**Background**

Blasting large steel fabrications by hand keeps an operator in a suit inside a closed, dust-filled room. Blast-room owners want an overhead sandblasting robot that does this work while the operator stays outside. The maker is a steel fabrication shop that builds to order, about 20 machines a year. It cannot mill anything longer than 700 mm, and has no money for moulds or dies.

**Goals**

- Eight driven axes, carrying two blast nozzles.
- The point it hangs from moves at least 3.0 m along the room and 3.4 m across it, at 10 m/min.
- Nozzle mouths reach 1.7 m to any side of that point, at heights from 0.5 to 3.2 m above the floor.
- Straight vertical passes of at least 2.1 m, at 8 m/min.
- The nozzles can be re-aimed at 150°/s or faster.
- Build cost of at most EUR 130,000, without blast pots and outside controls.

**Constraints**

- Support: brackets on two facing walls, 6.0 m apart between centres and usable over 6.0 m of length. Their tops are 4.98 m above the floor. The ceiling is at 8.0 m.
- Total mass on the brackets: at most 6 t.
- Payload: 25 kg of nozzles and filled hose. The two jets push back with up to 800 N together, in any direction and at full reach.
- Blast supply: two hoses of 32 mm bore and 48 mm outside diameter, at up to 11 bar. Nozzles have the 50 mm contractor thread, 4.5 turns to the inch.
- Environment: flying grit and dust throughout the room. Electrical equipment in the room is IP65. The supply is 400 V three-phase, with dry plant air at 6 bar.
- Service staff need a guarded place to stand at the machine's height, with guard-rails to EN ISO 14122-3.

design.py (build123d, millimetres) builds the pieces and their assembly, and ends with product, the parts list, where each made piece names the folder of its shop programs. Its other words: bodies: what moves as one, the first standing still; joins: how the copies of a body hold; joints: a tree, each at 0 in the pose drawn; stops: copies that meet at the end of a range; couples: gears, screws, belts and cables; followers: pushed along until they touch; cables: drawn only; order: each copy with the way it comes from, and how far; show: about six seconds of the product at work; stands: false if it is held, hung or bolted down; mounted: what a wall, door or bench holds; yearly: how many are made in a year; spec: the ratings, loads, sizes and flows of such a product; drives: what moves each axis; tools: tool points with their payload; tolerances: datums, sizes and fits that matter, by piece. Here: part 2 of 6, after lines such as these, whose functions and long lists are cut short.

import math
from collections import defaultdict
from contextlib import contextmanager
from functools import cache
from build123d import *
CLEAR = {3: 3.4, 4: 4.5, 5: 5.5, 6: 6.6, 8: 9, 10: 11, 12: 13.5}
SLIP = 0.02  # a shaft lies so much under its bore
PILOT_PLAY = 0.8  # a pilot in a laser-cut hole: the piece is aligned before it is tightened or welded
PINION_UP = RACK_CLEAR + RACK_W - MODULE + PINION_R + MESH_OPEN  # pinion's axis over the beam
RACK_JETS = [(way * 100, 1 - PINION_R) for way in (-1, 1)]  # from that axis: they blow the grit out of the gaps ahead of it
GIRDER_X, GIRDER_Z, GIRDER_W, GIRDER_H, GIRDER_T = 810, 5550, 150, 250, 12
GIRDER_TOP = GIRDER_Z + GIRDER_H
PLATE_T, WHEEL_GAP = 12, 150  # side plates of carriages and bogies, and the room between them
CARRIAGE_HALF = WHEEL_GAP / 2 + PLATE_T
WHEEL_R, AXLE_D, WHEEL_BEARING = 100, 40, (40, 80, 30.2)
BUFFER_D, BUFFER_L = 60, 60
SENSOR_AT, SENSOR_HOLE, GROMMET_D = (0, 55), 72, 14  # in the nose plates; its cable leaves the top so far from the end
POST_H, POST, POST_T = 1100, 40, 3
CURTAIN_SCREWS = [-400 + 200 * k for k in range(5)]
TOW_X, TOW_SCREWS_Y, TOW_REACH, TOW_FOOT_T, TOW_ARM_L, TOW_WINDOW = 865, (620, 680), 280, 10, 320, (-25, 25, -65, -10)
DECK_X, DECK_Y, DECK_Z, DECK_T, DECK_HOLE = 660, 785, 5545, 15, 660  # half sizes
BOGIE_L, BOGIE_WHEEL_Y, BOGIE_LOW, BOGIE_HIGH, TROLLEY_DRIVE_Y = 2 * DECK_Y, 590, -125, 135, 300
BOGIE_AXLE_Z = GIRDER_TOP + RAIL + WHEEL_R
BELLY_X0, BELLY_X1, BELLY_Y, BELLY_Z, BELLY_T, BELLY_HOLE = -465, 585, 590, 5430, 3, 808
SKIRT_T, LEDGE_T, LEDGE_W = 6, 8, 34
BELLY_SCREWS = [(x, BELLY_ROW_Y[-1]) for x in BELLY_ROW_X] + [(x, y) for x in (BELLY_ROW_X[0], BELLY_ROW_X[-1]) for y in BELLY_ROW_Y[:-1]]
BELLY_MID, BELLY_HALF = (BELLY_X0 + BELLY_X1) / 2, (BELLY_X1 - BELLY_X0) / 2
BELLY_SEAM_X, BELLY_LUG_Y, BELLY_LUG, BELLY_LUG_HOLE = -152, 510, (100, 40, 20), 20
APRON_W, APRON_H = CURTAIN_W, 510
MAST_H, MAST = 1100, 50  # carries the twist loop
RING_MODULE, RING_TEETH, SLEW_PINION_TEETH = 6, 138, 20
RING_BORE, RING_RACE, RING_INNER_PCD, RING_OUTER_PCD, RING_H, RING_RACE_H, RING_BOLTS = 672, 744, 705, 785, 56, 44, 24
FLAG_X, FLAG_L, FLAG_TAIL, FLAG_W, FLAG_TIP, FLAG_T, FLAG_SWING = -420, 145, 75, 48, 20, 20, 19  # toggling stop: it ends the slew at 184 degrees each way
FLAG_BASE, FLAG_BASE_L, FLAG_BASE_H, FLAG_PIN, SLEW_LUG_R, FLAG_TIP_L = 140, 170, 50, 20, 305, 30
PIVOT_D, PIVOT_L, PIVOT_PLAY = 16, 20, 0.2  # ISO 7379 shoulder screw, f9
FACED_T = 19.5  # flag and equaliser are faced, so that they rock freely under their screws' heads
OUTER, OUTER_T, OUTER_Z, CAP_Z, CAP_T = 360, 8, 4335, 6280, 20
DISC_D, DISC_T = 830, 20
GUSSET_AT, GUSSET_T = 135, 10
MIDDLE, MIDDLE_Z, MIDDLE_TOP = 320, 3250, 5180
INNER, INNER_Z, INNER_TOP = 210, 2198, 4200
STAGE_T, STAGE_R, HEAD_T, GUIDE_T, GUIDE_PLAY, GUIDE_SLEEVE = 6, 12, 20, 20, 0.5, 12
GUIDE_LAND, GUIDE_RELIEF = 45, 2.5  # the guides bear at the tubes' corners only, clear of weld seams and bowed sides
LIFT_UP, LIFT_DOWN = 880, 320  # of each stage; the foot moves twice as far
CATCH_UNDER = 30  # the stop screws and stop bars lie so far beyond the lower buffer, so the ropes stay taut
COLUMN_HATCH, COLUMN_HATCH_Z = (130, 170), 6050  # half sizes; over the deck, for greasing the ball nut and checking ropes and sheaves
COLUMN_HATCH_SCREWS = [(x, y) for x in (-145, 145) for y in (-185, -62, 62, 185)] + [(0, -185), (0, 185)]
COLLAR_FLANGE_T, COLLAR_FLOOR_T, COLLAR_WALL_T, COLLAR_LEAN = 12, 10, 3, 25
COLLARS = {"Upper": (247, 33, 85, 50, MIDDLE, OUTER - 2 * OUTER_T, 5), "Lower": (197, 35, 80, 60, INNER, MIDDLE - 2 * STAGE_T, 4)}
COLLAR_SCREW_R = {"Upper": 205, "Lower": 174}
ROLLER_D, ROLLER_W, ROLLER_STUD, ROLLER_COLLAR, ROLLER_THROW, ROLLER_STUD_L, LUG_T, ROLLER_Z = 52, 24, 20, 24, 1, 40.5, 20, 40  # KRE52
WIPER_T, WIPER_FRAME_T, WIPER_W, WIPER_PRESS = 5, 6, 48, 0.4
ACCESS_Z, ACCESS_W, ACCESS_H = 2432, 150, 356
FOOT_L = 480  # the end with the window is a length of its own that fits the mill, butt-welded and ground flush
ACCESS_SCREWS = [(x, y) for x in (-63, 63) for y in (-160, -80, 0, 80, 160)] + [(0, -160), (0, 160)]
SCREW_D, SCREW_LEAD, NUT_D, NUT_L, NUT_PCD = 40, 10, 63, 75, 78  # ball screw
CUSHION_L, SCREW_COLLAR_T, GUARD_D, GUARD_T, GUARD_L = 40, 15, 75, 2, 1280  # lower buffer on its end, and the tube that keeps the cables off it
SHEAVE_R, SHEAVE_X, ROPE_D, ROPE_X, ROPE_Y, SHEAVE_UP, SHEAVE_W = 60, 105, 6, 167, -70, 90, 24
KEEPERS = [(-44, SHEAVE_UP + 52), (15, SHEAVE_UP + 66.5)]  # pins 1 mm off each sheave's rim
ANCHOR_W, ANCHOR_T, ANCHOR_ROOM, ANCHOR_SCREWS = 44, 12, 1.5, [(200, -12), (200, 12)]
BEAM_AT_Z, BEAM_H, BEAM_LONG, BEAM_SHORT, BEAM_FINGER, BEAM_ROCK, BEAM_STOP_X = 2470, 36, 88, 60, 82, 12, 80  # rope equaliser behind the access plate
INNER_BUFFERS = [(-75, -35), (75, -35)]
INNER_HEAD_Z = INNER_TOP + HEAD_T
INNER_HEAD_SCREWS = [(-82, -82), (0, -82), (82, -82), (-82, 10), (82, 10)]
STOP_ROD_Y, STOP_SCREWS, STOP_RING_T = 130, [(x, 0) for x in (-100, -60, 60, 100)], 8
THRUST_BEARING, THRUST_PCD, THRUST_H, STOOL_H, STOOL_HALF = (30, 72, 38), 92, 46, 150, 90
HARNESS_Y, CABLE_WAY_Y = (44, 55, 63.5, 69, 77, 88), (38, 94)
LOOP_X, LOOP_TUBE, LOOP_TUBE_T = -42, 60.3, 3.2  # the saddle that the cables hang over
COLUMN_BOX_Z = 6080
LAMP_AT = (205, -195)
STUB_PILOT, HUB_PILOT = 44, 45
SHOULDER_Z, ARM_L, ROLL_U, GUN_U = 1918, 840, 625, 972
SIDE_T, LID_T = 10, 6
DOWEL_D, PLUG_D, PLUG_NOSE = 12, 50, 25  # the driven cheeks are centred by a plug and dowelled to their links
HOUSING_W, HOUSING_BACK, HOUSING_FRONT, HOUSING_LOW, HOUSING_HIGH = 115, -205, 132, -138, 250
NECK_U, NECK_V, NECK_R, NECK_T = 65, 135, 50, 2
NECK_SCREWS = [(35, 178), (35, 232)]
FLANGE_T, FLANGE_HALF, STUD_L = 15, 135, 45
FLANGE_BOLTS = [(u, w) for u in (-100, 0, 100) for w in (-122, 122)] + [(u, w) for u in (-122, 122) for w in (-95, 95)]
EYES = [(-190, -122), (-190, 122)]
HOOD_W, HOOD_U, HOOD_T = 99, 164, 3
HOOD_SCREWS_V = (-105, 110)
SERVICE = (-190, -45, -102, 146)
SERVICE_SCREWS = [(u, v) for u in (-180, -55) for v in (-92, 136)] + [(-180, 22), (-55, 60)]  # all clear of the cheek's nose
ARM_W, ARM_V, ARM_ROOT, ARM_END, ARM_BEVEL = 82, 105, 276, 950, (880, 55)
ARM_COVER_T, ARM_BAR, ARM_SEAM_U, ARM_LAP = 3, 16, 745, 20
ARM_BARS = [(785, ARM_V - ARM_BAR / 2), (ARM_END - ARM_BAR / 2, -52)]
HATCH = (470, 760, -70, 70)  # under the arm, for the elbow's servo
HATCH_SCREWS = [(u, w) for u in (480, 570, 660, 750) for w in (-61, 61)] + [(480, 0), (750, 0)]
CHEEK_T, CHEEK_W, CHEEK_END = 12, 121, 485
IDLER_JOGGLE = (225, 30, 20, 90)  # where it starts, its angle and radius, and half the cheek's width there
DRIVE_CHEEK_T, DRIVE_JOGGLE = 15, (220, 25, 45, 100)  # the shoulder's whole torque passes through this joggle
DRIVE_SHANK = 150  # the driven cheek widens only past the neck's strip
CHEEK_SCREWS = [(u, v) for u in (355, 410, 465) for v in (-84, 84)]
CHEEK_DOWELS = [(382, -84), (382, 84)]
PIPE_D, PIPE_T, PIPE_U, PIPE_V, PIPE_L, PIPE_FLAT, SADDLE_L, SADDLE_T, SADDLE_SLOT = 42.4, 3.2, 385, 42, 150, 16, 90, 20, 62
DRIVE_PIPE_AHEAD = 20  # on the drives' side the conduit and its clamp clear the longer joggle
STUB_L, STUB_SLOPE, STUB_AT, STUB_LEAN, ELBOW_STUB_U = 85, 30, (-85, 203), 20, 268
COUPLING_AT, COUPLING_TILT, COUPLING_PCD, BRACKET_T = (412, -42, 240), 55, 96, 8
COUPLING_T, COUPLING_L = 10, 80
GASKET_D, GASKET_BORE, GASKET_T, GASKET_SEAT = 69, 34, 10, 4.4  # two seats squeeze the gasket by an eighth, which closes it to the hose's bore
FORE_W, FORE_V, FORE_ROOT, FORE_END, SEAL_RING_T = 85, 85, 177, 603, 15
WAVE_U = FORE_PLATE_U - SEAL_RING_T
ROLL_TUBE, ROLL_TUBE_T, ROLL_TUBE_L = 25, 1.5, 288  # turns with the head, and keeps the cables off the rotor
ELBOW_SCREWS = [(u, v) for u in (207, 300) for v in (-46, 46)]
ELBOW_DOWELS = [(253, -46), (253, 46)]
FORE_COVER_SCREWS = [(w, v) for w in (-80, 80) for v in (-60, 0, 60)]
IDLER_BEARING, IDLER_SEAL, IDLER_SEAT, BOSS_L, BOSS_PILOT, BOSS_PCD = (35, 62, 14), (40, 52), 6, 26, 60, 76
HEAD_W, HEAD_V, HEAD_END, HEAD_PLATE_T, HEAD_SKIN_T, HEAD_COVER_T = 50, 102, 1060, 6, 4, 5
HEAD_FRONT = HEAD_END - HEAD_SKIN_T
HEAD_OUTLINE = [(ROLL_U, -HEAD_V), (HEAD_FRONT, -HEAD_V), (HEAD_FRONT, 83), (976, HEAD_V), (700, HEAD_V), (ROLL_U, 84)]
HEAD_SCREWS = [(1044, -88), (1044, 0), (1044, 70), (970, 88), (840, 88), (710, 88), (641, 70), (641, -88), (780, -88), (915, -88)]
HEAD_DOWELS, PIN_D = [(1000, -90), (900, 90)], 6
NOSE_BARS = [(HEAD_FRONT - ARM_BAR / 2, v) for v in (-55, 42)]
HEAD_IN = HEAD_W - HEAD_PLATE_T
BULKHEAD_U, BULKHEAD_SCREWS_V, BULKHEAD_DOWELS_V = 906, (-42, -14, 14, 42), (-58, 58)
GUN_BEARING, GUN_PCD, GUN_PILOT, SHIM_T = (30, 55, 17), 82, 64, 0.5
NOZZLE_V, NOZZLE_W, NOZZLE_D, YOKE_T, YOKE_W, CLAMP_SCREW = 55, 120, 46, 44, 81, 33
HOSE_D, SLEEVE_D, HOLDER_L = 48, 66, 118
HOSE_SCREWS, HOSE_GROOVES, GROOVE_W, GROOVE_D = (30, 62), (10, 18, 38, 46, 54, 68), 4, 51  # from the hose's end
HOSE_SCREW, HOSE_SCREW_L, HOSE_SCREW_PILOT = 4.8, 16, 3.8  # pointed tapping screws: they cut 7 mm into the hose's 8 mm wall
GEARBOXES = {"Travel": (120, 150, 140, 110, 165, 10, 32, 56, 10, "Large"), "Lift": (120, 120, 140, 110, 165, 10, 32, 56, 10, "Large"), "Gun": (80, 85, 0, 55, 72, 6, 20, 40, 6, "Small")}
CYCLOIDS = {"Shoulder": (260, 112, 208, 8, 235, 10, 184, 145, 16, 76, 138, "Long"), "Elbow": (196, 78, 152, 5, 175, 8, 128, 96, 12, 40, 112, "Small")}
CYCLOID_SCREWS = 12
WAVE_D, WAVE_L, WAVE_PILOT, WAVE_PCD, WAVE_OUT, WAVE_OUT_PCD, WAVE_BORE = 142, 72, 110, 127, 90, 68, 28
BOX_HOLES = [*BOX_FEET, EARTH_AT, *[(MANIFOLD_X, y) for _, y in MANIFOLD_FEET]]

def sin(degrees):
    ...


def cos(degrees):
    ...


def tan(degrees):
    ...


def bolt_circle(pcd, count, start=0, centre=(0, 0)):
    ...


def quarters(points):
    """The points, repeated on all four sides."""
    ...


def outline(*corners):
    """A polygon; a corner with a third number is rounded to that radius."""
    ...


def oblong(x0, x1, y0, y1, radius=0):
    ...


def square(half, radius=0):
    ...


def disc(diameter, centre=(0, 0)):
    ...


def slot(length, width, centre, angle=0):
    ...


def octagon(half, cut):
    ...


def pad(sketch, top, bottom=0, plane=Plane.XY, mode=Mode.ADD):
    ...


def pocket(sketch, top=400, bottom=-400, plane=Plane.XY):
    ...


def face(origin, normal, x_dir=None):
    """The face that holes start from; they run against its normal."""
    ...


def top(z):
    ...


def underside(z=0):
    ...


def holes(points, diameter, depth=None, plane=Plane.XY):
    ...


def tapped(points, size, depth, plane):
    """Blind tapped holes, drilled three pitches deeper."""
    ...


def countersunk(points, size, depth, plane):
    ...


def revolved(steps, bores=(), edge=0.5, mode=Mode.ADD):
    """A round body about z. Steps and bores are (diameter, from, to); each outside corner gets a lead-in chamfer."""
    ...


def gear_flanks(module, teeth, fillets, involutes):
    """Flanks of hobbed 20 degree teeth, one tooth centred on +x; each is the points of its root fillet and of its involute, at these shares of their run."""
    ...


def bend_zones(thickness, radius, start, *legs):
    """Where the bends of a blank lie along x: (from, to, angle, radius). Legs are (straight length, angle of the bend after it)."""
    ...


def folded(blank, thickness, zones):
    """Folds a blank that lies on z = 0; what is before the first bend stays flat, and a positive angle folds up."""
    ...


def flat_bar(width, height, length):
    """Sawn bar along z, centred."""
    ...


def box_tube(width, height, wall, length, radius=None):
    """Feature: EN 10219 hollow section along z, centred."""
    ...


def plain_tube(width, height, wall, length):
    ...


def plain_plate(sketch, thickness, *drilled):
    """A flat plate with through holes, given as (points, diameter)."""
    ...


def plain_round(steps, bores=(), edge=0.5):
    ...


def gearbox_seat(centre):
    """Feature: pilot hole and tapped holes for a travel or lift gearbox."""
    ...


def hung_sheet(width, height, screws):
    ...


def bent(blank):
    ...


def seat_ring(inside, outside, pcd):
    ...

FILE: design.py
def make_bogie_side():
    with BuildPart() as side:
        pad(outline((-BOGIE_L / 2, -60), (65 - BOGIE_L / 2, BOGIE_LOW), (BOGIE_L / 2 - 65, BOGIE_LOW), (BOGIE_L / 2, -60), (BOGIE_L / 2, BOGIE_HIGH), (-BOGIE_L / 2, BOGIE_HIGH)), PLATE_T)
        holes([(-BOGIE_WHEEL_Y, 0), (BOGIE_WHEEL_Y, 0)], AXLE_D)
        gearbox_seat((TROLLEY_DRIVE_Y, GIRDER_TOP + PINION_UP - BOGIE_AXLE_Z))
        holes([(TROLLEY_DRIVE_Y + x, GIRDER_TOP + PINION_UP - BOGIE_AXLE_Z + y) for x, y in RACK_JETS], 10)
    return side.part


def make_bogie_top():
    grommets, tow_screws = [(way * (BOGIE_L / 2 - SENSOR_HOLE), 0) for way in (-1, 1)], [(way * y, TOW_X - GIRDER_X) for way in (-1, 1) for y in TOW_SCREWS_Y]
    return plain_plate(oblong(-BOGIE_L / 2, BOGIE_L / 2, -CARRIAGE_HALF, CARRIAGE_HALF), PLATE_T, (grommets, GROMMET_D), (tow_screws, 8))


def make_front_skirt():
    return plain_plate(oblong(-BELLY_HALF, BELLY_HALF, 0, DECK_Z - BELLY_Z - LEDGE_T), SKIRT_T)


def make_side_skirt():
    return plain_plate(oblong(SKIRT_T - BELLY_Y, BELLY_Y - SKIRT_T, 0, DECK_Z - BELLY_Z - LEDGE_T), SKIRT_T)


def make_belly_ledge():
    with BuildPart() as ledge:
        pad(oblong(-BELLY_HALF, BELLY_HALF, -BELLY_Y, BELLY_Y), LEDGE_T)
        pocket(oblong(LEDGE_W - BELLY_HALF, BELLY_HALF - LEDGE_W, LEDGE_W - BELLY_Y, BELLY_Y - LEDGE_W, 10))
        holes([(x, way * y) for way in (-1, 1) for x, y in BELLY_SCREWS], 6)
    return ledge.part


def belly_plate(x0, x1):
    with BuildPart() as plate:
        pad(oblong(x0, x1, 0.5, BELLY_Y), BELLY_T)
        holes([(-BELLY_MID, 0)], BELLY_HOLE)
        holes([(x, y) for x, y in BELLY_SCREWS if x0 < x < x1], CLEAR[6])
    return plate.part


def make_belly_plate():
    return belly_plate(-BELLY_HALF, BELLY_HALF)


def make_belly_left_quarter():
    return belly_plate(-BELLY_HALF, BELLY_SEAM_X - 0.5)


def make_belly_right_quarter():
    return belly_plate(BELLY_SEAM_X + 0.5, BELLY_HALF)


def make_belly_lug():
    """The plates are held by these while their screws come out."""
    length, drop, thickness = BELLY_LUG
    return plain_plate(outline((-length / 2, 0), (length / 2, 0), (length / 2, drop, 15), (-length / 2, drop, 15)), thickness, ([(0, drop / 2)], BELLY_LUG_HOLE))


def make_apron():
    return hung_sheet(APRON_W, APRON_H - 30, CURTAIN_SCREWS)


def make_cable_mast():
    return plain_tube(MAST, MAST, POST_T, MAST_H)


def make_mast_arm():
    return plain_tube(MAST, MAST, POST_T, DECK_Y + 20)


def slewing_ring_inner():
    """Four-point ball slewing ring; z = 0 is its face on the deck."""
    with BuildPart() as ring:
        revolved([(RING_RACE - 4, -RING_RACE_H, -38), (RING_RACE + 10, -38, -18), (RING_RACE - 4, -18, 0)], [(RING_BORE, -RING_RACE_H, 0)])
        holes(bolt_circle(RING_INNER_PCD, RING_BOLTS, 7.5), 12, 24)
    return ring.part


def slewing_ring_gear():
    with BuildPart() as ring:
        pad(outline(*dict.fromkeys(p for curve in gear_flanks(RING_MODULE, RING_TEETH, [0], [0, 0.5, 1]) for p in curve)), RING_RACE_H - RING_H, -RING_H)
        revolved([(RING_RACE, -RING_H, -38.03), (RING_RACE + 10.06, -38.03, -17.97), (RING_RACE, -17.97, 0)], edge=0, mode=Mode.SUBTRACT)
        holes(bolt_circle(RING_OUTER_PCD, RING_BOLTS, 7.5), 12, 24, underside(-RING_H))
    return ring.part


# ================================================================ column
COLUMN_L = CAP_Z - OUTER_Z


def make_column_plate():
    """The two sides; a rope's anchor goes in through the notch."""
    with BuildPart() as plate:
        pad(oblong(OUTER_T - OUTER / 2, OUTER / 2 - OUTER_T, 0, COLUMN_L), OUTER_T)
        pocket(oblong(ROPE_Y - ANCHOR_W / 2 - 0.3, ROPE_Y + ANCHOR_W / 2 + 0.3, -1, ANCHOR_T + ANCHOR_ROOM))
    return plate.part


def make_column_front_plate():
    across, high, middle = *COLUMN_HATCH, COLUMN_HATCH_Z - OUTER_Z
    with BuildPart() as plate:
        pad(oblong(-OUTER / 2, OUTER / 2, 0, COLUMN_L), OUTER_T)
        pocket(oblong(-across, across, middle - high, middle + high, 25))
        holes([(x, middle + y) for x, y in COLUMN_HATCH_SCREWS], 6)
    return plate.part


def make_column_hatch():
    across, high = [half + 27 for half in COLUMN_HATCH]
    return plain_plate(oblong(-across, across, -high, high, 10), 3, (COLUMN_HATCH_SCREWS, CLEAR[6]))


STOP_SCREW_Z = MIDDLE_TOP + HEAD_T - LIFT_DOWN - CATCH_UNDER - 6
LOWER_SWITCH_Z = MIDDLE_TOP + HEAD_T - LIFT_DOWN + 12  # it sees the stop ring from 20 mm before the buffer touches


def make_column_back_plate():
    stops, box = [(x, STOP_SCREW_Z - OUTER_Z) for x, _ in STOP_SCREWS], [(y, COLUMN_BOX_Z - OUTER_Z + x) for x, y in BOX_HOLES]
    return plain_plate(oblong(-OUTER / 2, OUTER / 2, 0, COLUMN_L), OUTER_T, (stops, 12), (box, 8), ([(0, LOWER_SWITCH_Z - OUTER_Z)], 18))


def make_slew_lug():
    edge = [(OUTER / 2, 60), (SLEW_LUG_R - FLAG_TIP_L, FLAG_TIP / 2), (SLEW_LUG_R, FLAG_TIP / 2, 5)]
    return plain_plate(outline(*[(c[0], -c[1], *c[2:]) for c in edge], *edge[::-1]), FLAG_T)


def make_stop_pad():
    """Lengthens the threads of the lift's stop screws"""
    return plain_plate(oblong(-122, 122, -20, 20, 5), PLATE_T, (STOP_SCREWS, 12))


def make_column_disc():
    with BuildPart() as plate:
        pad(disc(DISC_D), DISC_T)
        pocket(square(OUTER / 2 + 0.1))
        holes(quarters([(OUTER / 2 + 25, 0)]), 170)
        holes(bolt_circle(RING_OUTER_PCD, RING_BOLTS, 7.5), CLEAR[12])
    return plate.part


def make_disc_ring():
    return seat_ring(RING_RACE - 14, DISC_D - 10, RING_OUTER_PCD)


def make_gusset():
    return plain_plate(outline((12, 0), (110, 0), (110, -12), (12, -160), (0, -160), (0, -12)), GUSSET_T)


CAP_ENTRIES, BREATHERS = [(140, 8 + 26 * k) for k in range(6)], [(-135, 20), (-40, 135)]  # the telescope draws its air through filters, not past the wipers
LIFT_SENSOR_AT = (SHEAVE_R - ROPE_X, ROPE_Y)


def make_column_cap():
    with BuildPart() as cap:
        pad(square(OUTER / 2), CAP_T)
        holes([(0, 0)], 60 + PILOT_PLAY)
        holes(bolt_circle(THRUST_PCD, 4, 45), 8)
        holes(CAP_ENTRIES, 16)
        holes([LIFT_SENSOR_AT], 18)
        holes(BREATHERS, 24)
    return cap.part


def make_stool_leg():
    return plain_plate(oblong(-STOOL_HALF, STOOL_HALF, 0, STOOL_H), SIDE_T)


def make_stool_top():
    with BuildPart() as plate:
        pad(square(STOOL_HALF), PLATE_T)
        gearbox_seat((0, 0))
    return plate.part


def make_thrust_housing():
    with BuildPart() as housing:
        revolved([(60, -5, 0), (108, 0, THRUST_H)], [(50, -5, THRUST_H - THRUST_BEARING[2]), (THRUST_BEARING[1], THRUST_H - THRUST_BEARING[2], THRUST_H)])
        holes(bolt_circle(THRUST_PCD, 4, 45), CLEAR[8])
    return housing.part


def make_thrust_cover():
    return plain_plate(disc(108), 6, ([(0, 0)], 54), (bolt_circle(THRUST_PCD, 4, 45), CLEAR[8]))


# ---------------------------------------------------------------- collars
def collar_lean(which):
    """How far a collar's wall leans in at its top."""
    return (COLLARS[which][2] - COLLARS[which][3]) * tan(COLLAR_LEAN)


def lug_offset(which):
    """Middle of a roller lug, along the stage's face; its roller runs beside the stage's corner."""
    return COLLARS[which][4] / 2 - STAGE_R - 3 - ROLLER_W - LUG_T / 2


def collar_screws(which):
    return quarters([(COLLAR_SCREW_R[which], way * lug_offset(which)) for way in (-1, 1)])


def wiper_screws(which):
    stage, _, count = COLLARS[which][4:]
    reach = stage / 2 + WIPER_W - 14
    return quarters([(reach, (stage - 40) * (k / (count - 1) - 0.5)) for k in range(count)])


def collar_flange(which):
    half, cut, *_, bore, _ = COLLARS[which]
    with BuildPart() as flange:
        pad(octagon(half - collar_lean(which), cut - collar_lean(which)), COLLAR_FLANGE_T)
        pocket(square(bore / 2, 0 if which == "Upper" else STAGE_R - STAGE_T))
        holes(collar_screws(which), CLEAR[8])
        if which == "Upper":
            holes([LAMP_AT], 18)
            for way in (-1, 1):
                pocket(slot(30, 18, (way * (ROPE_X - 6), ROPE_Y)))
                holes([(way * x, ROPE_Y + y) for x, y in ANCHOR_SCREWS], 8)
    return flange.part


def collar_floor(which):
    half, cut, _, _, stage = COLLARS[which][:5]
    with BuildPart() as floor:
        pad(octagon(half, cut), COLLAR_FLOOR_T)
        pocket(square(stage / 2 + 2, STAGE_R))
        holes(wiper_screws(which), 6)
    return floor.part


def collar_blank(which, corner):
    half, cut, height, upright = COLLARS[which][:4]
    t = COLLAR_WALL_T
    lean = math.degrees(math.atan(tan(COLLAR_LEAN) * cos(45))) if corner else COLLAR_LEAN
    setback, mitre = 2 * t * tan(lean / 2), t * tan(22.5) + 0.5
    zones = bend_zones(t, t, 0, (upright - setback, lean))
    end = zones[0][1] + (height - upright - 0.3) / cos(lean) - setback
    low, high = (cut * cos(45) - mitre, (cut - collar_lean(which)) * cos(45) - mitre) if corner else (half - cut - mitre,) * 2
    edge = [(0, low), (zones[0][1], low), (end, high)] if corner else [(0, low), (end, high)]
    return outline(*[(x, -y) for x, y in edge], *edge[::-1]), t, zones


def roller_lug(which):
    height, _, stage = COLLARS[which][2:5]
    with BuildPart() as lug:
        pad(oblong(stage / 2 + 4, COLLAR_SCREW_R[which] + 9, 0, height), LUG_T / 2, -LUG_T / 2)
        holes([(stage / 2 + ROLLER_D / 2 + 0.05, ROLLER_Z + ROLLER_THROW)], ROLLER_COLLAR)
        tapped([(COLLAR_SCREW_R[which], 0)], 8, 16, face((0, height, 0), (0, 1, 0)))
    return lug.part


def wiper(which, thickness, gap, joint):
    """One half, parted on a diagonal: it comes off with the stage in place."""
    stage = COLLARS[which][4]
    with BuildPart() as frame:
        pad(octagon(stage / 2 + WIPER_W, 12), thickness)
        pocket(square(stage / 2 + gap, STAGE_R + gap))
        holes(wiper_screws(which), CLEAR[6])
        split(bisect_by=Plane((0, 0, 0), z_dir=(1, 1, 0)).offset(joint / 2))
    return frame.part


def make_rope_anchor():
    """A fork over the rope's swaged button; its screws hold it down, and the column's wall catches it should they fail. Liquid gasket closes its notch."""
    with BuildPart() as fork:
        pad(oblong(MIDDLE / 2 + 2, ANCHOR_SCREWS[0][0] + 14, -ANCHOR_W / 2, ANCHOR_W / 2, 2), ANCHOR_T)
        pocket(slot(20 + ROPE_D + 0.6, ROPE_D + 0.6, (ROPE_X - 10, 0)))
        holes(ANCHOR_SCREWS, CLEAR[8])
    return fork.part


def make_upper_collar_flange():
    return collar_flange("Upper")


def make_upper_collar_floor():
    return collar_floor("Upper")


def make_upper_collar_wall():
    return bent(collar_blank("Upper", corner=False))


def make_upper_collar_corner():
    return bent(collar_blank("Upper", corner=True))


def make_upper_roller_lug():
    return roller_lug("Upper")


def make_upper_wiper():
    return wiper("Upper", WIPER_T, -WIPER_PRESS, 0)


def make_upper_wiper_frame():
    return wiper("Upper", WIPER_FRAME_T, 3, 0.5)


def make_lower_collar_flange():
    return collar_flange("Lower")


def make_lower_collar_floor():
    return collar_floor("Lower")


def make_lower_collar_wall():
    return bent(collar_blank("Lower", corner=False))


def make_lower_collar_corner():
    return bent(collar_blank("Lower", corner=True))


def make_lower_roller_lug():
    return roller_lug("Lower")


def make_lower_wiper():
    return wiper("Lower", WIPER_T, -WIPER_PRESS, 0)


def make_lower_wiper_frame():
    return wiper("Lower", WIPER_FRAME_T, 3, 0.5)


# ---------------------------------------------------------------- sliding stages
def make_middle_stage():
    with BuildPart() as tube:
        box_tube(MIDDLE, MIDDLE, STAGE_T, MIDDLE_TOP - MIDDLE_Z, STAGE_R)
    return tube.part


def make_inner_stage():
    with BuildPart() as tube:
        box_tube(INNER, INNER, STAGE_T, INNER_TOP - INNER_Z - FOOT_L, STAGE_R)
    return tube.part


ACCESS_UP = ACCESS_Z - INNER_Z - FOOT_L / 2


def make_inner_stage_foot():
    with BuildPart() as tube:
        box_tube(INNER, INNER, STAGE_T, FOOT_L, STAGE_R)
        pocket(oblong(-ACCESS_W / 2 - 0.3, ACCESS_W / 2 + 0.3, ACCESS_UP - ACCESS_H / 2 - 0.3, ACCESS_UP + ACCESS_H / 2 + 0.3, 9.3), INNER, 0, Plane.XZ)
    return tube.part


def make_access_frame():
    with BuildPart() as frame:
        pad(oblong(-ACCESS_W / 2 - 12, ACCESS_W / 2 + 12, -ACCESS_H / 2 - 12, ACCESS_H / 2 + 12, 8), LID_T)
        pocket(oblong(24 - ACCESS_W / 2, ACCESS_W / 2 - 24, 30 - ACCESS_H / 2, ACCESS_H / 2 - 30, 10))
        holes(ACCESS_SCREWS, 5)
    return frame.part


def make_access_plate():
    """Flush with the stage's face, so that the wiper runs over it."""
    with BuildPart() as plate:
        pad(oblong(-ACCESS_W / 2, ACCESS_W / 2, -ACCESS_H / 2, ACCESS_H / 2, 9), STAGE_T)
        countersunk(ACCESS_SCREWS, 5, STAGE_T, top(STAGE_T))
    return plate.part


def make_foot_flange():
    with BuildPart() as flange:
        pad(square(FLANGE_HALF, 8), FLANGE_T)
        pocket(square(INNER / 2 - STAGE_T, STAGE_R - STAGE_T))
        holes([(w, u) for u, w in FLANGE_BOLTS], CLEAR[10])
    return flange.part


MIDDLE_GUIDE, INNER_GUIDE = OUTER / 2 - OUTER_T - GUIDE_PLAY, MIDDLE / 2 - STAGE_T - GUIDE_PLAY
MIDDLE_GUIDE_SCREWS, INNER_GUIDE_SCREWS = quarters([(144, -115), (144, 115)]), quarters([(132, -90), (132, 90)])
ROPE_IN_X = SHEAVE_X - SHEAVE_R
BEAM_STOPS = [((BEAM_H / 2 + 8) * sin(BEAM_ROCK) - BEAM_STOP_X * cos(BEAM_ROCK), way * (BEAM_STOP_X * sin(BEAM_ROCK) + (BEAM_H / 2 + 8) * cos(BEAM_ROCK))) for way in (1, -1)]


def make_equaliser_bracket():
    return plain_plate(oblong(STAGE_T - INNER / 2, INNER / 2 - STAGE_T, -55, 55), PLATE_T, ([(0, 0)], 12), (BEAM_STOPS, 10), ([(BEAM_FINGER, 0)], 18))


def make_equaliser():
    """Shares the load between the ropes. Its finger leaves the switch when a rope stretches or parts; its long end rocks between two stops, and drops when both go slack."""
    edge = [(-BEAM_LONG, BEAM_H / 2, 3), (BEAM_SHORT, BEAM_H / 2, 3), (BEAM_SHORT, 5), (BEAM_FINGER + 10, 5)]
    with BuildPart() as beam:
        pad(outline(*[(c[0], -c[1], *c[2:]) for c in edge], *edge[::-1]), FACED_T)
        holes([(0, 0)], PIVOT_D)
        holes([(way * ROPE_IN_X, FACED_T / 2) for way in (-1, 1)], CLEAR[10], plane=Plane.XZ)
    return beam.part


def relieve(half):
    """Feature: leaves a guide its corner lands."""
    for k, centre in enumerate(quarters([(0, half + 10 - GUIDE_RELIEF)])):
        pocket(slot(2 * (half - GUIDE_LAND), 20, centre, 90 * k))


def make_middle_head():
    with BuildPart() as head:
        pad(square(MIDDLE / 2 - 1, STAGE_R), HEAD_T)
        holes([(0, 0)], NUT_D + PILOT_PLAY)
        holes(bolt_circle(NUT_PCD + 6, 6), 8)
        holes(MIDDLE_GUIDE_SCREWS, 8)
        holes([(-ROPE_IN_X, ROPE_Y), (ROPE_IN_X, ROPE_Y)], 20)
        pocket(oblong(62, 110, 28, 110, 10))
    return head.part


def middle_ring(half, thickness, hole, relieved=False):
    with BuildPart() as ring:
        pad(square(half, 10), thickness)
        pocket(square(132, 10))
        holes(MIDDLE_GUIDE_SCREWS, hole)
        for way in (-1, 1):
            pocket(slot(60, 24, (way * (ROPE_X + 18), ROPE_Y)))
        if relieved:
            relieve(half)
    return ring.part


def make_stop_ring():
    """Trips the lower switch; should the screw or its buffer fail, it lands on the stop screws."""
    return middle_ring(MIDDLE_GUIDE - 2.5, STOP_RING_T, CLEAR[8])


def make_middle_guide():
    return middle_ring(MIDDLE_GUIDE, GUIDE_T, GUIDE_SLEEVE + 0.2, relieved=True)


def screw_and_cable_way(bore):
    """Feature: openings for the ball screw, the cables' loop and the ropes."""
    pocket(disc(bore))
    pocket(oblong(-20, 20, 0, CABLE_WAY_Y[1]))
    pocket(oblong(-90, 90, *CABLE_WAY_Y, 6))
    holes([(-ROPE_IN_X, ROPE_Y), (ROPE_IN_X, ROPE_Y)], 24)


def make_screw_guard():
    return plain_round([(GUARD_D, 0, GUARD_L)], [(GUARD_D - 2 * GUARD_T, 0, GUARD_L)], 0)


def make_screw_collar():
    return plain_round([(NUT_D, 0, SCREW_COLLAR_T)], [(17.5, 0, SCREW_COLLAR_T)], 2)


def make_inner_cap():
    with BuildPart() as cap:
        pad(square(INNER / 2 - 1, STAGE_R), HEAD_T)
        screw_and_cable_way(GUARD_D - 2 * GUARD_T)
        holes(INNER_HEAD_SCREWS, 10)
    return cap.part


def make_inner_head():
    with BuildPart() as head:
        pad(square(INNER_GUIDE - 5, 12), HEAD_T)
        screw_and_cable_way(GUARD_D - 2 * GUARD_T)
        holes(INNER_HEAD_SCREWS, CLEAR[10])
        holes(INNER_GUIDE_SCREWS, 8)
        holes(INNER_BUFFERS, 12)
    return head.part


LOOP_TUBE_L = CABLE_WAY_Y[1] - CABLE_WAY_Y[0] - 0.5


def make_cable_saddle():
    return plain_round([(LOOP_TUBE, 0, LOOP_TUBE_L)], [(LOOP_TUBE - 2 * LOOP_TUBE_T, 0, LOOP_TUBE_L)], 0)


def make_inner_guide():
    with BuildPart() as guide:
        pad(square(INNER_GUIDE, 12), GUIDE_T)
        pocket(square(114, 10))
        holes(INNER_GUIDE_SCREWS, GUIDE_SLEEVE + 0.2)
        relieve(INNER_GUIDE)
    return guide.part


def make_sheave_lug():
    """x points outward, where the rope runs down between two walls and needs no keeper."""
    edge = outline((24, 0), (24, SHEAVE_UP + 75, 8), (-10, SHEAVE_UP + 75, 20), (-52, SHEAVE_UP + 58, 6), (-52, SHEAVE_UP + 35, 10), (-24, 40), (-24, 0))
    return plain_plate(edge, SIDE_T, ([(0, SHEAVE_UP)], CLEAR[12]), (KEEPERS, PIN_D))


POST_L = CAP_Z - LIFT_UP - BUFFER_L - MIDDLE_TOP - HEAD_T
STOP_ROD_L = INNER_HEAD_Z - LIFT_DOWN - CATCH_UNDER - (MIDDLE_Z - COLLAR_FLANGE_T - COLLARS["Lower"][2])


def make_buffer_post():
    with BuildPart() as post:
        revolved([(35, 0, POST_L)], edge=0)
        tapped([(0, 0)], 12, 16, top(POST_L))
    return post.part


def make_stop_bar():
    return flat_bar(20, 30, STOP_ROD_L)


# ================================================================ shoulder housing
def cycloid_seat(which, centre):
    """Feature: H7 seat for a reducer's pilot, and its screws, sunk from the outside (z = 0)."""
    pilot, _, pcd, screw = CYCLOIDS[which][2:6]
    holes([centre], pilot)
    countersunk([(x, -y) for x, y in bolt_circle(pcd, CYCLOID_SCREWS, 15, centre)], screw, SIDE_T, underside())


def housing_side():
    """Feature: what both side plates share."""
    pad(outline((HOUSING_BACK, HOUSING_LOW), (HOUSING_FRONT, HOUSING_LOW), (HOUSING_FRONT, NECK_V), (NECK_U, NECK_V), (NECK_U, HOUSING_HIGH), (HOUSING_BACK, HOUSING_HIGH)), SIDE_T)
    pocket(slot(60, 26, STUB_AT, 90 - STUB_LEAN))
    holes(NECK_SCREWS, 5)
    tapped([(v, SIDE_T / 2) for v in HOOD_SCREWS_V], 5, 10, face((HOUSING_FRONT, 0, 0), (1, 0, 0)))


def make_housing_idler_side():
    with BuildPart() as side:
        housing_side()
        holes([(0, 0)], STUB_PILOT)
        pocket(oblong(SERVICE[0] + 20, SERVICE[1] - 20, SERVICE[2] + 20, SERVICE[3] - 20, 10))
        holes(SERVICE_SCREWS, 4)
    return side.part


def make_housing_drive_side():
    with BuildPart() as side:
        housing_side()
        cycloid_seat("Shoulder", (0, 0))
    return side.part


HOUSING_IN = HOUSING_W - SIDE_T


def make_housing_back():
    return plain_plate(oblong(-HOUSING_IN, HOUSING_IN, HOUSING_LOW + LID_T, HOUSING_HIGH), LID_T)


def make_housing_bottom():
    return plain_plate(oblong(HOUSING_BACK, HOUSING_FRONT, -HOUSING_IN, HOUSING_IN), LID_T)


def make_housing_flange():
    with BuildPart() as flange:
        pad(oblong(HOUSING_BACK - 13, FLANGE_HALF, -FLANGE_HALF, FLANGE_HALF, 8), FLANGE_T)
        pocket(oblong(-110, 90, -99, 99, 10))
        holes(FLANGE_BOLTS + EYES, 10)
    return flange.part


def make_service_cover():
    return plain_plate(oblong(*SERVICE, 5), 2, (SERVICE_SCREWS, CLEAR[4]))


NECK_FRONT, NECK_LOW = 122, NECK_V + HOOD_T


def blank_neck_cover():
    """x = 0 is the first row of screws."""
    leg = NECK_FRONT - NECK_R - NECK_T - NECK_SCREWS[0][0]
    zones = bend_zones(NECK_T, NECK_R, 0, (leg, 90), (2 * (HOUSING_W - NECK_R), 90))
    last = zones[-1][1] + leg
    with BuildSketch() as blank:
        add(oblong(-15, last + 15, NECK_LOW, HOUSING_HIGH - 0.2, 3))
        with Locations(*[(x, v) for x in (0, last) for _, v in NECK_SCREWS]):
            Circle(3, mode=Mode.SUBTRACT)
    return blank.sketch, NECK_T, zones


def make_neck_cover():
    return bent(blank_neck_cover())


def make_neck_rib():
    """A land for the neck cover's gasket, at its top and at its foot."""
    edge = [(NECK_U, HOUSING_W), (NECK_FRONT - NECK_T, HOUSING_W, NECK_R)]
    return plain_plate(outline(*[(c[0], -c[1], *c[2:]) for c in edge], *edge[::-1]), SIDE_T)


def make_neck_strip():
    (u, low), (_, high) = NECK_SCREWS
    return plain_plate(oblong(u - 12, u + 12, low - 18, high + 14, 3), HOOD_T, (NECK_SCREWS, CLEAR[5]))


def blank_hood():
    leg = HOOD_U - HOUSING_FRONT - 3 * HOOD_T
    zones = bend_zones(HOOD_T, HOOD_T, 0, (leg, 90), (2 * HOOD_W - 4 * HOOD_T, 90))
    return oblong(0, zones[-1][1] + leg, HOUSING_LOW + HOOD_T, NECK_V), HOOD_T, zones


def make_hood():
    return bent(blank_hood())


def make_hood_frame():
    """Drawn in (w, v)."""
    with BuildPart() as frame:
        pad(oblong(-HOUSING_W, HOUSING_W, HOUSING_LOW, NECK_V), HOOD_T)
        pocket(oblong(HOOD_T - HOOD_W, HOOD_W - HOOD_T, HOUSING_LOW + 10, NECK_V - 10, 4))
        holes([(way * (HOUSING_W - SIDE_T / 2), v) for way in (-1, 1) for v in HOOD_SCREWS_V], CLEAR[5])
    return frame.part


def make_hood_top():
    edge = [(NECK_U, HOUSING_W), (HOUSING_FRONT + HOOD_T, HOUSING_W), (HOUSING_FRONT + HOOD_T, HOOD_W), (HOOD_U, HOOD_W, 2 * HOOD_T)]
    return plain_plate(outline(*[(c[0], -c[1], *c[2:]) for c in edge], *edge[::-1]), HOOD_T)


def make_hood_bottom():
    return plain_plate(outline((HOUSING_FRONT + HOOD_T, -HOOD_W), (HOOD_U, -HOOD_W, 2 * HOOD_T), (HOOD_U, HOOD_W, 2 * HOOD_T), (HOUSING_FRONT + HOOD_T, HOOD_W)), HOOD_T)


# ================================================================ pivots and conduit fittings
def idler_stub(gap):
    """Welded into a side plate; z = 0 is the plate's outside. The reducer's seat is then milled true to it."""
    seat = gap + CHEEK_T + IDLER_SEAT
    with BuildPart() as stub:
        revolved([(STUB_PILOT - 0.1, -SIDE_T, 0), (50, 0, 2), (IDLER_SEAL[0], 2, seat), (IDLER_BEARING[0] - SLIP, seat, seat + IDLER_BEARING[2] - 0.5)])
        tapped([(0, 0)], 8, 20, top(seat + IDLER_BEARING[2] - 0.5))
    return stub.part


def make_shoulder_stub():
    return idler_stub(CHEEK_W - HOUSING_W)


def make_elbow_stub():
    return idler_stub(FORE_W - ARM_W)

def make_pivot_boss():
    """z = 0 bears on the cheek. The bearing floats 1 mm each way in it, between a lip seal and the cap."""
    with BuildPart() as boss:
        revolved([(BOSS_PILOT, -7, 0), (90, 0, BOSS_L)], [(IDLER_SEAL[1], -7, 0), (48, 0, IDLER_SEAT - 1), (IDLER_BEARING[1], IDLER_SEAT - 1, BOSS_L)], 0.6)
        tapped(bolt_circle(BOSS_PCD, 4, 45), 5, 11, underside())
    return boss.part


def boss_seat(inside):
    """Feature: a cheek's screws for its boss, sunk from the inside."""
    countersunk(bolt_circle(BOSS_PCD, 4, 45), 5, CHEEK_T, inside)


def make_stub_washer():
    with BuildPart() as washer:
        pad(disc(42), 6)
        countersunk([(0, 0)], 8, 6, top(6))
    return washer.part


def make_pilot_plug():
    """Centres a driven cheek in its reducer's output, through the spacer."""
    return plain_round([(PLUG_NOSE - SLIP, 1 - CHEEK_T, 0), (PLUG_D - SLIP, 0, 21.5)], edge=1)


def output_spacer(which, thickness):
    pilot, _, _, _, _, pcd, count = CYCLOIDS[which][2:9]
    return plain_plate(disc(pilot - 2), thickness, ([(0, 0)], PLUG_D + 0.3), (bolt_circle(pcd, count), CLEAR[10]))


def make_shoulder_spacer():
    return output_spacer("Shoulder", CHEEK_W - HOUSING_IN - CYCLOIDS["Shoulder"][3])


def make_elbow_spacer():
    return output_spacer("Elbow", FORE_W - ARM_IN - CYCLOIDS["Elbow"][3])


def make_conduit_stub():
    with BuildPart() as stub:
        revolved([(PIPE_D, -PIPE_D, STUB_L)], [(PIPE_D - 2 * PIPE_T, -PIPE_D, STUB_L)], 0)
        split(bisect_by=Plane((0, 0, 0), z_dir=(-cos(STUB_SLOPE), 0, sin(STUB_SLOPE))))
    return stub.part


def make_conduit_pipe():
    """The notch sits on the saddle and lets a cable into the arm."""
    with BuildPart() as pipe:
        revolved([(PIPE_D, -PIPE_L / 2, PIPE_L / 2)], [(PIPE_D - 2 * PIPE_T, -PIPE_L / 2, PIPE_L / 2)], 0)
        pocket(oblong(PIPE_FLAT, PIPE_D, -PIPE_D, PIPE_D), SADDLE_L / 2 + 0.2, -SADDLE_L / 2 - 0.2)
    return pipe.part


def make_pipe_saddle():
    with BuildPart() as saddle:
        pad(oblong(-SADDLE_L / 2, SADDLE_L / 2, -24, 24, 3), SADDLE_T)
        pocket(slot(SADDLE_SLOT, 20, (0, 0)))
    return saddle.part


# ================================================================ main arm
ARM_IN, FORE_IN = ARM_W - SIDE_T, FORE_W - SIDE_T


def arm_side(outside):
    pad(outline((ARM_ROOT, -ARM_V), (ARM_END, -ARM_V), (ARM_END, ARM_BEVEL[1], 4), (ARM_BEVEL[0], ARM_V, 4), (ARM_ROOT, ARM_V)), SIDE_T)
    holes(CHEEK_SCREWS, 10)
    pocket(slot(130, 24, (PIPE_U + 25, PIPE_V)))
    countersunk([(u, outside.z_dir.Z * v) for u, v in ARM_BARS], 5, SIDE_T, outside)


def make_arm_idler_side():
    with BuildPart() as side:
        arm_side(top(SIDE_T))
        holes([(ARM_L, 0)], STUB_PILOT)
    return side.part


def make_arm_drive_side():
    with BuildPart() as side:
        arm_side(underside())
        cycloid_seat("Elbow", (ARM_L, 0))
        holes(CHEEK_DOWELS, DOWEL_D)
    return side.part


def make_arm_top():
    return plain_plate(oblong(ARM_ROOT, ARM_SEAM_U + ARM_LAP, -ARM_IN, ARM_IN), LID_T)


def make_arm_bottom():
    with BuildPart() as plate:
        pad(oblong(ARM_ROOT, ARM_END, -ARM_IN, ARM_IN), LID_T)
        pocket(oblong(HATCH[0] + 20, HATCH[1] - 20, HATCH[2] + 18, HATCH[3] - 18, 12))
        holes(HATCH_SCREWS, 5)
    return plate.part


def make_arm_hatch():
    return plain_plate(oblong(*HATCH, 5), ARM_COVER_T, (HATCH_SCREWS, CLEAR[5]))


def make_arm_root_plate():
    return plain_plate(oblong(-ARM_IN, ARM_IN, LID_T - ARM_V, ARM_V - LID_T), LID_T)


def blank_arm_end_cover():
    """x runs up the arm's end, over the bevel and back along the top. It lies on the edges of both sides and laps the top plate."""
    run, rise = ARM_END - ARM_BEVEL[0], ARM_V - ARM_BEVEL[1]
    angle = math.degrees(math.atan2(run, rise))
    first, second = [ARM_COVER_T * tan(bend / 2) for bend in (angle, 90 - angle)]
    zones = bend_zones(ARM_COVER_T, ARM_COVER_T, 0, (ARM_V + ARM_BEVEL[1] - first, angle), (math.hypot(run, rise) - first - second, 90 - angle))
    return oblong(0, zones[1][1] + ARM_BEVEL[0] - ARM_SEAM_U - second, -ARM_W, ARM_W), ARM_COVER_T, zones


def make_arm_end_cover():
    return bent(blank_arm_end_cover())


def cover_bar(half):
    with BuildPart() as bar:
        Box(ARM_BAR, ARM_BAR, 2 * half)
        for end in (top(half), underside(-half)):
            tapped([(0, 0)], 5, 14, end)
    return bar.part


def make_cover_bar():
    return cover_bar(ARM_IN)


def blank_shoulder_cheek(driven):
    """z = 0 is the inside at the pivot; the driven cheek is fitted upside down."""
    thickness, (start, angle, radius, half) = (DRIVE_CHEEK_T, DRIVE_JOGGLE) if driven else (CHEEK_T, IDLER_JOGGLE)
    leg = (CHEEK_W - ARM_W - (2 * radius + thickness) * (1 - cos(angle))) / sin(angle)
    run = (2 * radius + thickness) * sin(angle) + leg * cos(angle)
    zones = bend_zones(thickness, radius, 0, (start, -angle), (leg, angle))
    longer = zones[1][1] - start - run
    nose = 90 if driven else 62
    shank = [(0, nose), (DRIVE_SHANK, nose)] if driven else [(0, nose)]
    edge = [*shank, (zones[0][0], half), (zones[0][1], half), (zones[1][0], ARM_V - 2), (CHEEK_END + longer, ARM_V - 2, 12)]
    with BuildSketch() as blank:
        add(outline(*[(c[0], -c[1], *c[2:]) for c in edge], *edge[::-1]))
        Circle(nose)
        add(slot(SADDLE_SLOT, 20, (PIPE_U + DRIVE_PIPE_AHEAD + longer, -PIPE_V) if driven else (PIPE_U + longer, PIPE_V)), mode=Mode.SUBTRACT)
        if not driven:
            Circle((BOSS_PILOT + PILOT_PLAY) / 2, mode=Mode.SUBTRACT)
    return blank.sketch, thickness, zones


def shoulder_cheek(driven):
    with BuildPart() as cheek:
        folded(*blank_shoulder_cheek(driven))
        holes(CHEEK_SCREWS, CLEAR[10])
        if driven:
            holes(bolt_circle(*CYCLOIDS["Shoulder"][7:9]), CLEAR[10])
            holes([(0, 0)], PLUG_NOSE)
            holes(CHEEK_DOWELS, DOWEL_D)
        else:
            boss_seat(underside())
    return cheek.part


def make_shoulder_idler_cheek():
    return shoulder_cheek(False)


def make_shoulder_drive_cheek():
    return shoulder_cheek(True)


BRACKET_REACH = COUPLING_AT[2] - ARM_W - CHEEK_T


def make_hose_bracket():
    with BuildPart() as bracket:
        pad(oblong(-BRACKET_REACH, 0, -28, 28), BRACKET_T)
        pad(disc(124), BRACKET_T)
        holes([(0, 0)], SLEEVE_D + PILOT_PLAY)
        holes(bolt_circle(COUPLING_PCD, 4, 45), 8)
    return bracket.part


def hose_grip(end, way):
    """Feature: grooves that the hose swells into, and the pilot holes of its screws; the hose's end lies at z = end."""
    for z in HOSE_GROOVES:
        revolved([(GROOVE_D, *sorted((end + way * z, end + way * (z + GROOVE_W))))], edge=0, mode=Mode.SUBTRACT)
    for side in (-1, 1):
        holes([(0, end + way * z) for z in HOSE_SCREWS], HOSE_SCREW_PILOT, SLEEVE_D / 2, Plane((side * SLEEVE_D / 2, 0, 0), (0, side, 0), (side, 0, 0)))


def coupling_sleeve():
    """Feature: the turned body."""
    revolved([(118, 0, COUPLING_T), (SLEEVE_D, COUPLING_T, COUPLING_L)], [(GASKET_D + 1, 0, GASKET_SEAT), (HOSE_D + 0.5, GASKET_SEAT, COUPLING_L)], 0.5)


def make_hose_coupling():
    """Takes the 32 x 48 blast hose. Two are bolted face to face, and both hoses butt on their gasket: the grit meets rubber only."""
    with BuildPart() as sleeve:
        coupling_sleeve()
        holes(bolt_circle(COUPLING_PCD, 4, 45), CLEAR[8])
        hose_grip(GASKET_SEAT, 1)
    return sleeve.part


def make_coupling_gasket():
    return plain_plate(disc(GASKET_D), GASKET_T, ([(0, 0)], GASKET_BORE))


# ================================================================ forearm
def elbow_cheek(driven):
    nose = 65 if driven else 50
    edge = [(0, nose), (175, 66), (328, 66, 14)]
    with BuildPart() as cheek:
        pad(outline(*[(c[0], -c[1], *c[2:]) for c in edge], *edge[::-1]), CHEEK_T)
        pad(disc(2 * nose), CHEEK_T)
        holes(ELBOW_SCREWS, CLEAR[10])
        pocket(slot(62, 26, (ELBOW_STUB_U + 3, 0)))
        holes([(0, 0)], PLUG_NOSE if driven else BOSS_PILOT + PILOT_PLAY)
        if driven:
            holes(bolt_circle(*CYCLOIDS["Elbow"][7:9]), CLEAR[10])
            holes(ELBOW_DOWELS, DOWEL_D)
        else:
            boss_seat(underside())
    return cheek.part


def make_elbow_idler_cheek():
    return elbow_cheek(False)


def make_elbow_drive_cheek():
    return elbow_cheek(True)


def make_forearm_side():
    with BuildPart() as side:
        pad(oblong(FORE_ROOT, FORE_END, -FORE_V, FORE_V), SIDE_T)
        holes(ELBOW_SCREWS, 10)
        holes(ELBOW_DOWELS, DOWEL_D)
        pocket(slot(76, 28, (ELBOW_STUB_U + 18, 0)))
        tapped([(-v, SIDE_T / 2) for w, v in FORE_COVER_SCREWS if w > 0], 4, 10, Plane((FORE_ROOT, 0, 0), (0, -1, 0), (-1, 0, 0)))
    return side.part


def make_forearm_lid():
    return plain_plate(oblong(FORE_ROOT, FORE_END, -FORE_IN, FORE_IN), LID_T)


SEAL_RING_PILOT = 104


def make_forearm_front():
    return plain_plate(oblong(-FORE_IN, FORE_IN, LID_T - FORE_V, FORE_V - LID_T), PLATE_T, ([(0, 0)], SEAL_RING_PILOT + PILOT_PLAY), (bolt_circle(WAVE_PCD, 8, 22.5), CLEAR[6]))


def make_seal_ring():
    """One bore takes the roll reducer's pilot and the lip seal, so no welded piece has to be true"""
    end = SEAL_RING_T + PLATE_T - 1
    with BuildPart() as ring:
        revolved([(WAVE_D, 0, SEAL_RING_T), (SEAL_RING_PILOT, SEAL_RING_T, end)], [(WAVE_PILOT, 0, 12), (WAVE_OUT + 2, 12, end)])
        holes(bolt_circle(WAVE_PCD, 8, 22.5), CLEAR[6])
    return ring.part


def make_forearm_cover():
    return plain_plate(oblong(-FORE_W, FORE_W, -FORE_V, FORE_V, 3), 3, (FORE_COVER_SCREWS, CLEAR[4]))


ROLL_HUB_L = ROLL_U - WAVE_U - 4


def make_roll_hub():
    with BuildPart() as hub:
        revolved([(HUB_PILOT - SLIP, -4, 0), (WAVE_OUT, 0, ROLL_HUB_L), (HUB_PILOT - 0.1, ROLL_HUB_L, ROLL_HUB_L + 5)], [(ROLL_TUBE + 0.1, -4, ROLL_HUB_L + 5)], 1)
        holes(bolt_circle(WAVE_OUT_PCD, 6), CLEAR[8])
    return hub.part


def make_roll_tube():
    return plain_round([(ROLL_TUBE, 0, ROLL_TUBE_L)], [(ROLL_TUBE - 2 * ROLL_TUBE_T, 0, ROLL_TUBE_L)], 0)


# ================================================================ head
def head_outline(inset=0):
    with BuildSketch() as sketch:
        add(outline(*HEAD_OUTLINE))
        if inset:
            offset(amount=-inset, kind=Kind.INTERSECTION)
            fillet(sketch.vertices(), 6)
    return sketch.sketch


def gun_seat():
    holes([(GUN_U, 0)], GUN_PILOT)
    holes(bolt_circle(GUN_PCD, 4, 0, (GUN_U, 0)), 5)


def make_head_far_plate():
    with BuildPart() as plate:
        pad(head_outline(), HEAD_PLATE_T)
        gun_seat()
        holes([(BULKHEAD_U + PLATE_T / 2, v) for v in BULKHEAD_SCREWS_V], CLEAR[6])
        holes([(BULKHEAD_U + PLATE_T / 2, v) for v in BULKHEAD_DOWELS_V], PIN_D)
        countersunk([(u, -v) for u, v in NOSE_BARS], 5, HEAD_PLATE_T, underside())
    return plate.part


def make_head_rim():
    with BuildPart() as rim:
        pad(head_outline(), HEAD_PLATE_T)
        pocket(outline((650, -78, 8), (1034, -78, 8), (1034, 62, 8), (968, 78, 8), (712, 78, 8), (650, 62, 8)))
        holes(HEAD_SCREWS, 5)
        holes(HEAD_DOWELS, PIN_D)
        countersunk(NOSE_BARS, 5, HEAD_PLATE_T, top(HEAD_PLATE_T))
    return rim.part


def make_head_side_plate():
    with BuildPart() as plate:
        pad(head_outline(4), HEAD_COVER_T)
        gun_seat()
        holes(HEAD_SCREWS, CLEAR[5])
        holes(HEAD_DOWELS, PIN_D)
    return plate.part


def make_head_back():
    return plain_plate(oblong(-HEAD_IN, HEAD_IN, HEAD_SKIN_T - HEAD_V, HEAD_OUTLINE[5][1] - HEAD_SKIN_T - 0.3), PLATE_T, ([(0, 0)], HUB_PILOT), (bolt_circle(WAVE_OUT_PCD, 6), CLEAR[8]))


def make_head_bottom():
    return plain_plate(oblong(ROLL_U, HEAD_FRONT, -HEAD_IN, HEAD_IN), HEAD_SKIN_T)


def make_head_nose():
    """Comes off, so that a straight driver reaches the roll hub's screws."""
    return plain_plate(oblong(-HEAD_W, HEAD_W, -HEAD_V, HEAD_OUTLINE[2][1], 2), HEAD_SKIN_T)


def make_nose_bar():
    return cover_bar(HEAD_IN)


def head_slope(a, b):
    """Length and slope of a cut corner of the head."""
    (u0, v0), (u1, v1) = HEAD_OUTLINE[a], HEAD_OUTLINE[b]
    return math.hypot(u1 - u0, v1 - v0), math.degrees(math.atan(abs((v1 - v0) / (u1 - u0))))


def blank_head_top():
    (rear, rise), (front, fall) = head_slope(5, 4), head_slope(3, 2)
    first, second = [2 * HEAD_SKIN_T * tan(angle / 2) for angle in (rise, fall)]
    zones = bend_zones(HEAD_SKIN_T, HEAD_SKIN_T, 0, (rear - first, rise), (HEAD_OUTLINE[3][0] - HEAD_OUTLINE[4][0] - first - second, fall))
    return oblong(0, zones[1][1] + front - second, -HEAD_IN, HEAD_IN), HEAD_SKIN_T, zones


def make_head_top():
    return bent(blank_head_top())


def make_gun_bulkhead():
    """Drawn in (w, v)"""
    pilot, pcd, screw = GEARBOXES["Gun"][3:6]
    with BuildPart() as plate:
        pad(oblong(-HEAD_IN, HEAD_IN - 2, -66, 66), PLATE_T)
        holes([(0, 0)], pilot)
        countersunk(bolt_circle(pcd, 4, 45), screw, PLATE_T, top(PLATE_T))
        foot = Plane((-HEAD_IN, 0, 0), (0, -1, 0), (-1, 0, 0))
        tapped([(-v, PLATE_T / 2) for v in BULKHEAD_SCREWS_V], 6, 12, foot)
        holes([(-v, PLATE_T / 2) for v in BULKHEAD_DOWELS_V], PIN_D, 14, foot)
    return plate.part


GUN_SEAT = GUN_BEARING[2] - 4  # a bearing's outer face over its plate


def make_gun_bearing_housing():
    with BuildPart() as housing:
        revolved([(GUN_PILOT - SLIP, -4, SHIM_T), (96, SHIM_T, 8), (68, 8, 24)], [(GUN_BEARING[1] - 0.04, -4, GUN_SEAT), (42, GUN_SEAT, GUN_SEAT + 8), (32, GUN_SEAT + 8, 24)])
        holes(bolt_circle(GUN_PCD, 4), CLEAR[5])
    return housing.part


def make_gun_shim():
    """Its thickness is chosen on assembly: the far one sets the mitre gears' backlash, the near one the bearings' preload."""
    return plain_plate(disc(96), SHIM_T, ([(0, 0)], GUN_PILOT + 0.5), (bolt_circle(GUN_PCD, 4), CLEAR[5]))


GUN_NEAR = HEAD_W + HEAD_COVER_T - 4  # inner face of the near bearing
GUN_FAR = 4 - HEAD_W
GUN_KEYS = [(GUN_BEARING[0], 33, 18), (25, 100, 28)]  # shaft, place along it, length


def make_gun_shaft():
    with BuildPart() as shaft:
        revolved([(GUN_BEARING[0] - SLIP, GUN_FAR - GUN_BEARING[2], HEAD_IN), (38, HEAD_IN, GUN_NEAR), (GUN_BEARING[0] - SLIP, GUN_NEAR, YOKE_W), (25 - SLIP, YOKE_W, NOZZLE_W - 1)])
        for diameter, w, length in GUN_KEYS:  # DIN 6885 A 8 x 7
            pocket(slot(length, 8, (0, w), 90), diameter, diameter / 2 - 4, Plane.YZ)
        tapped([(0, 0)], 6, 14, top(NOZZLE_W - 1))
    return shaft.part
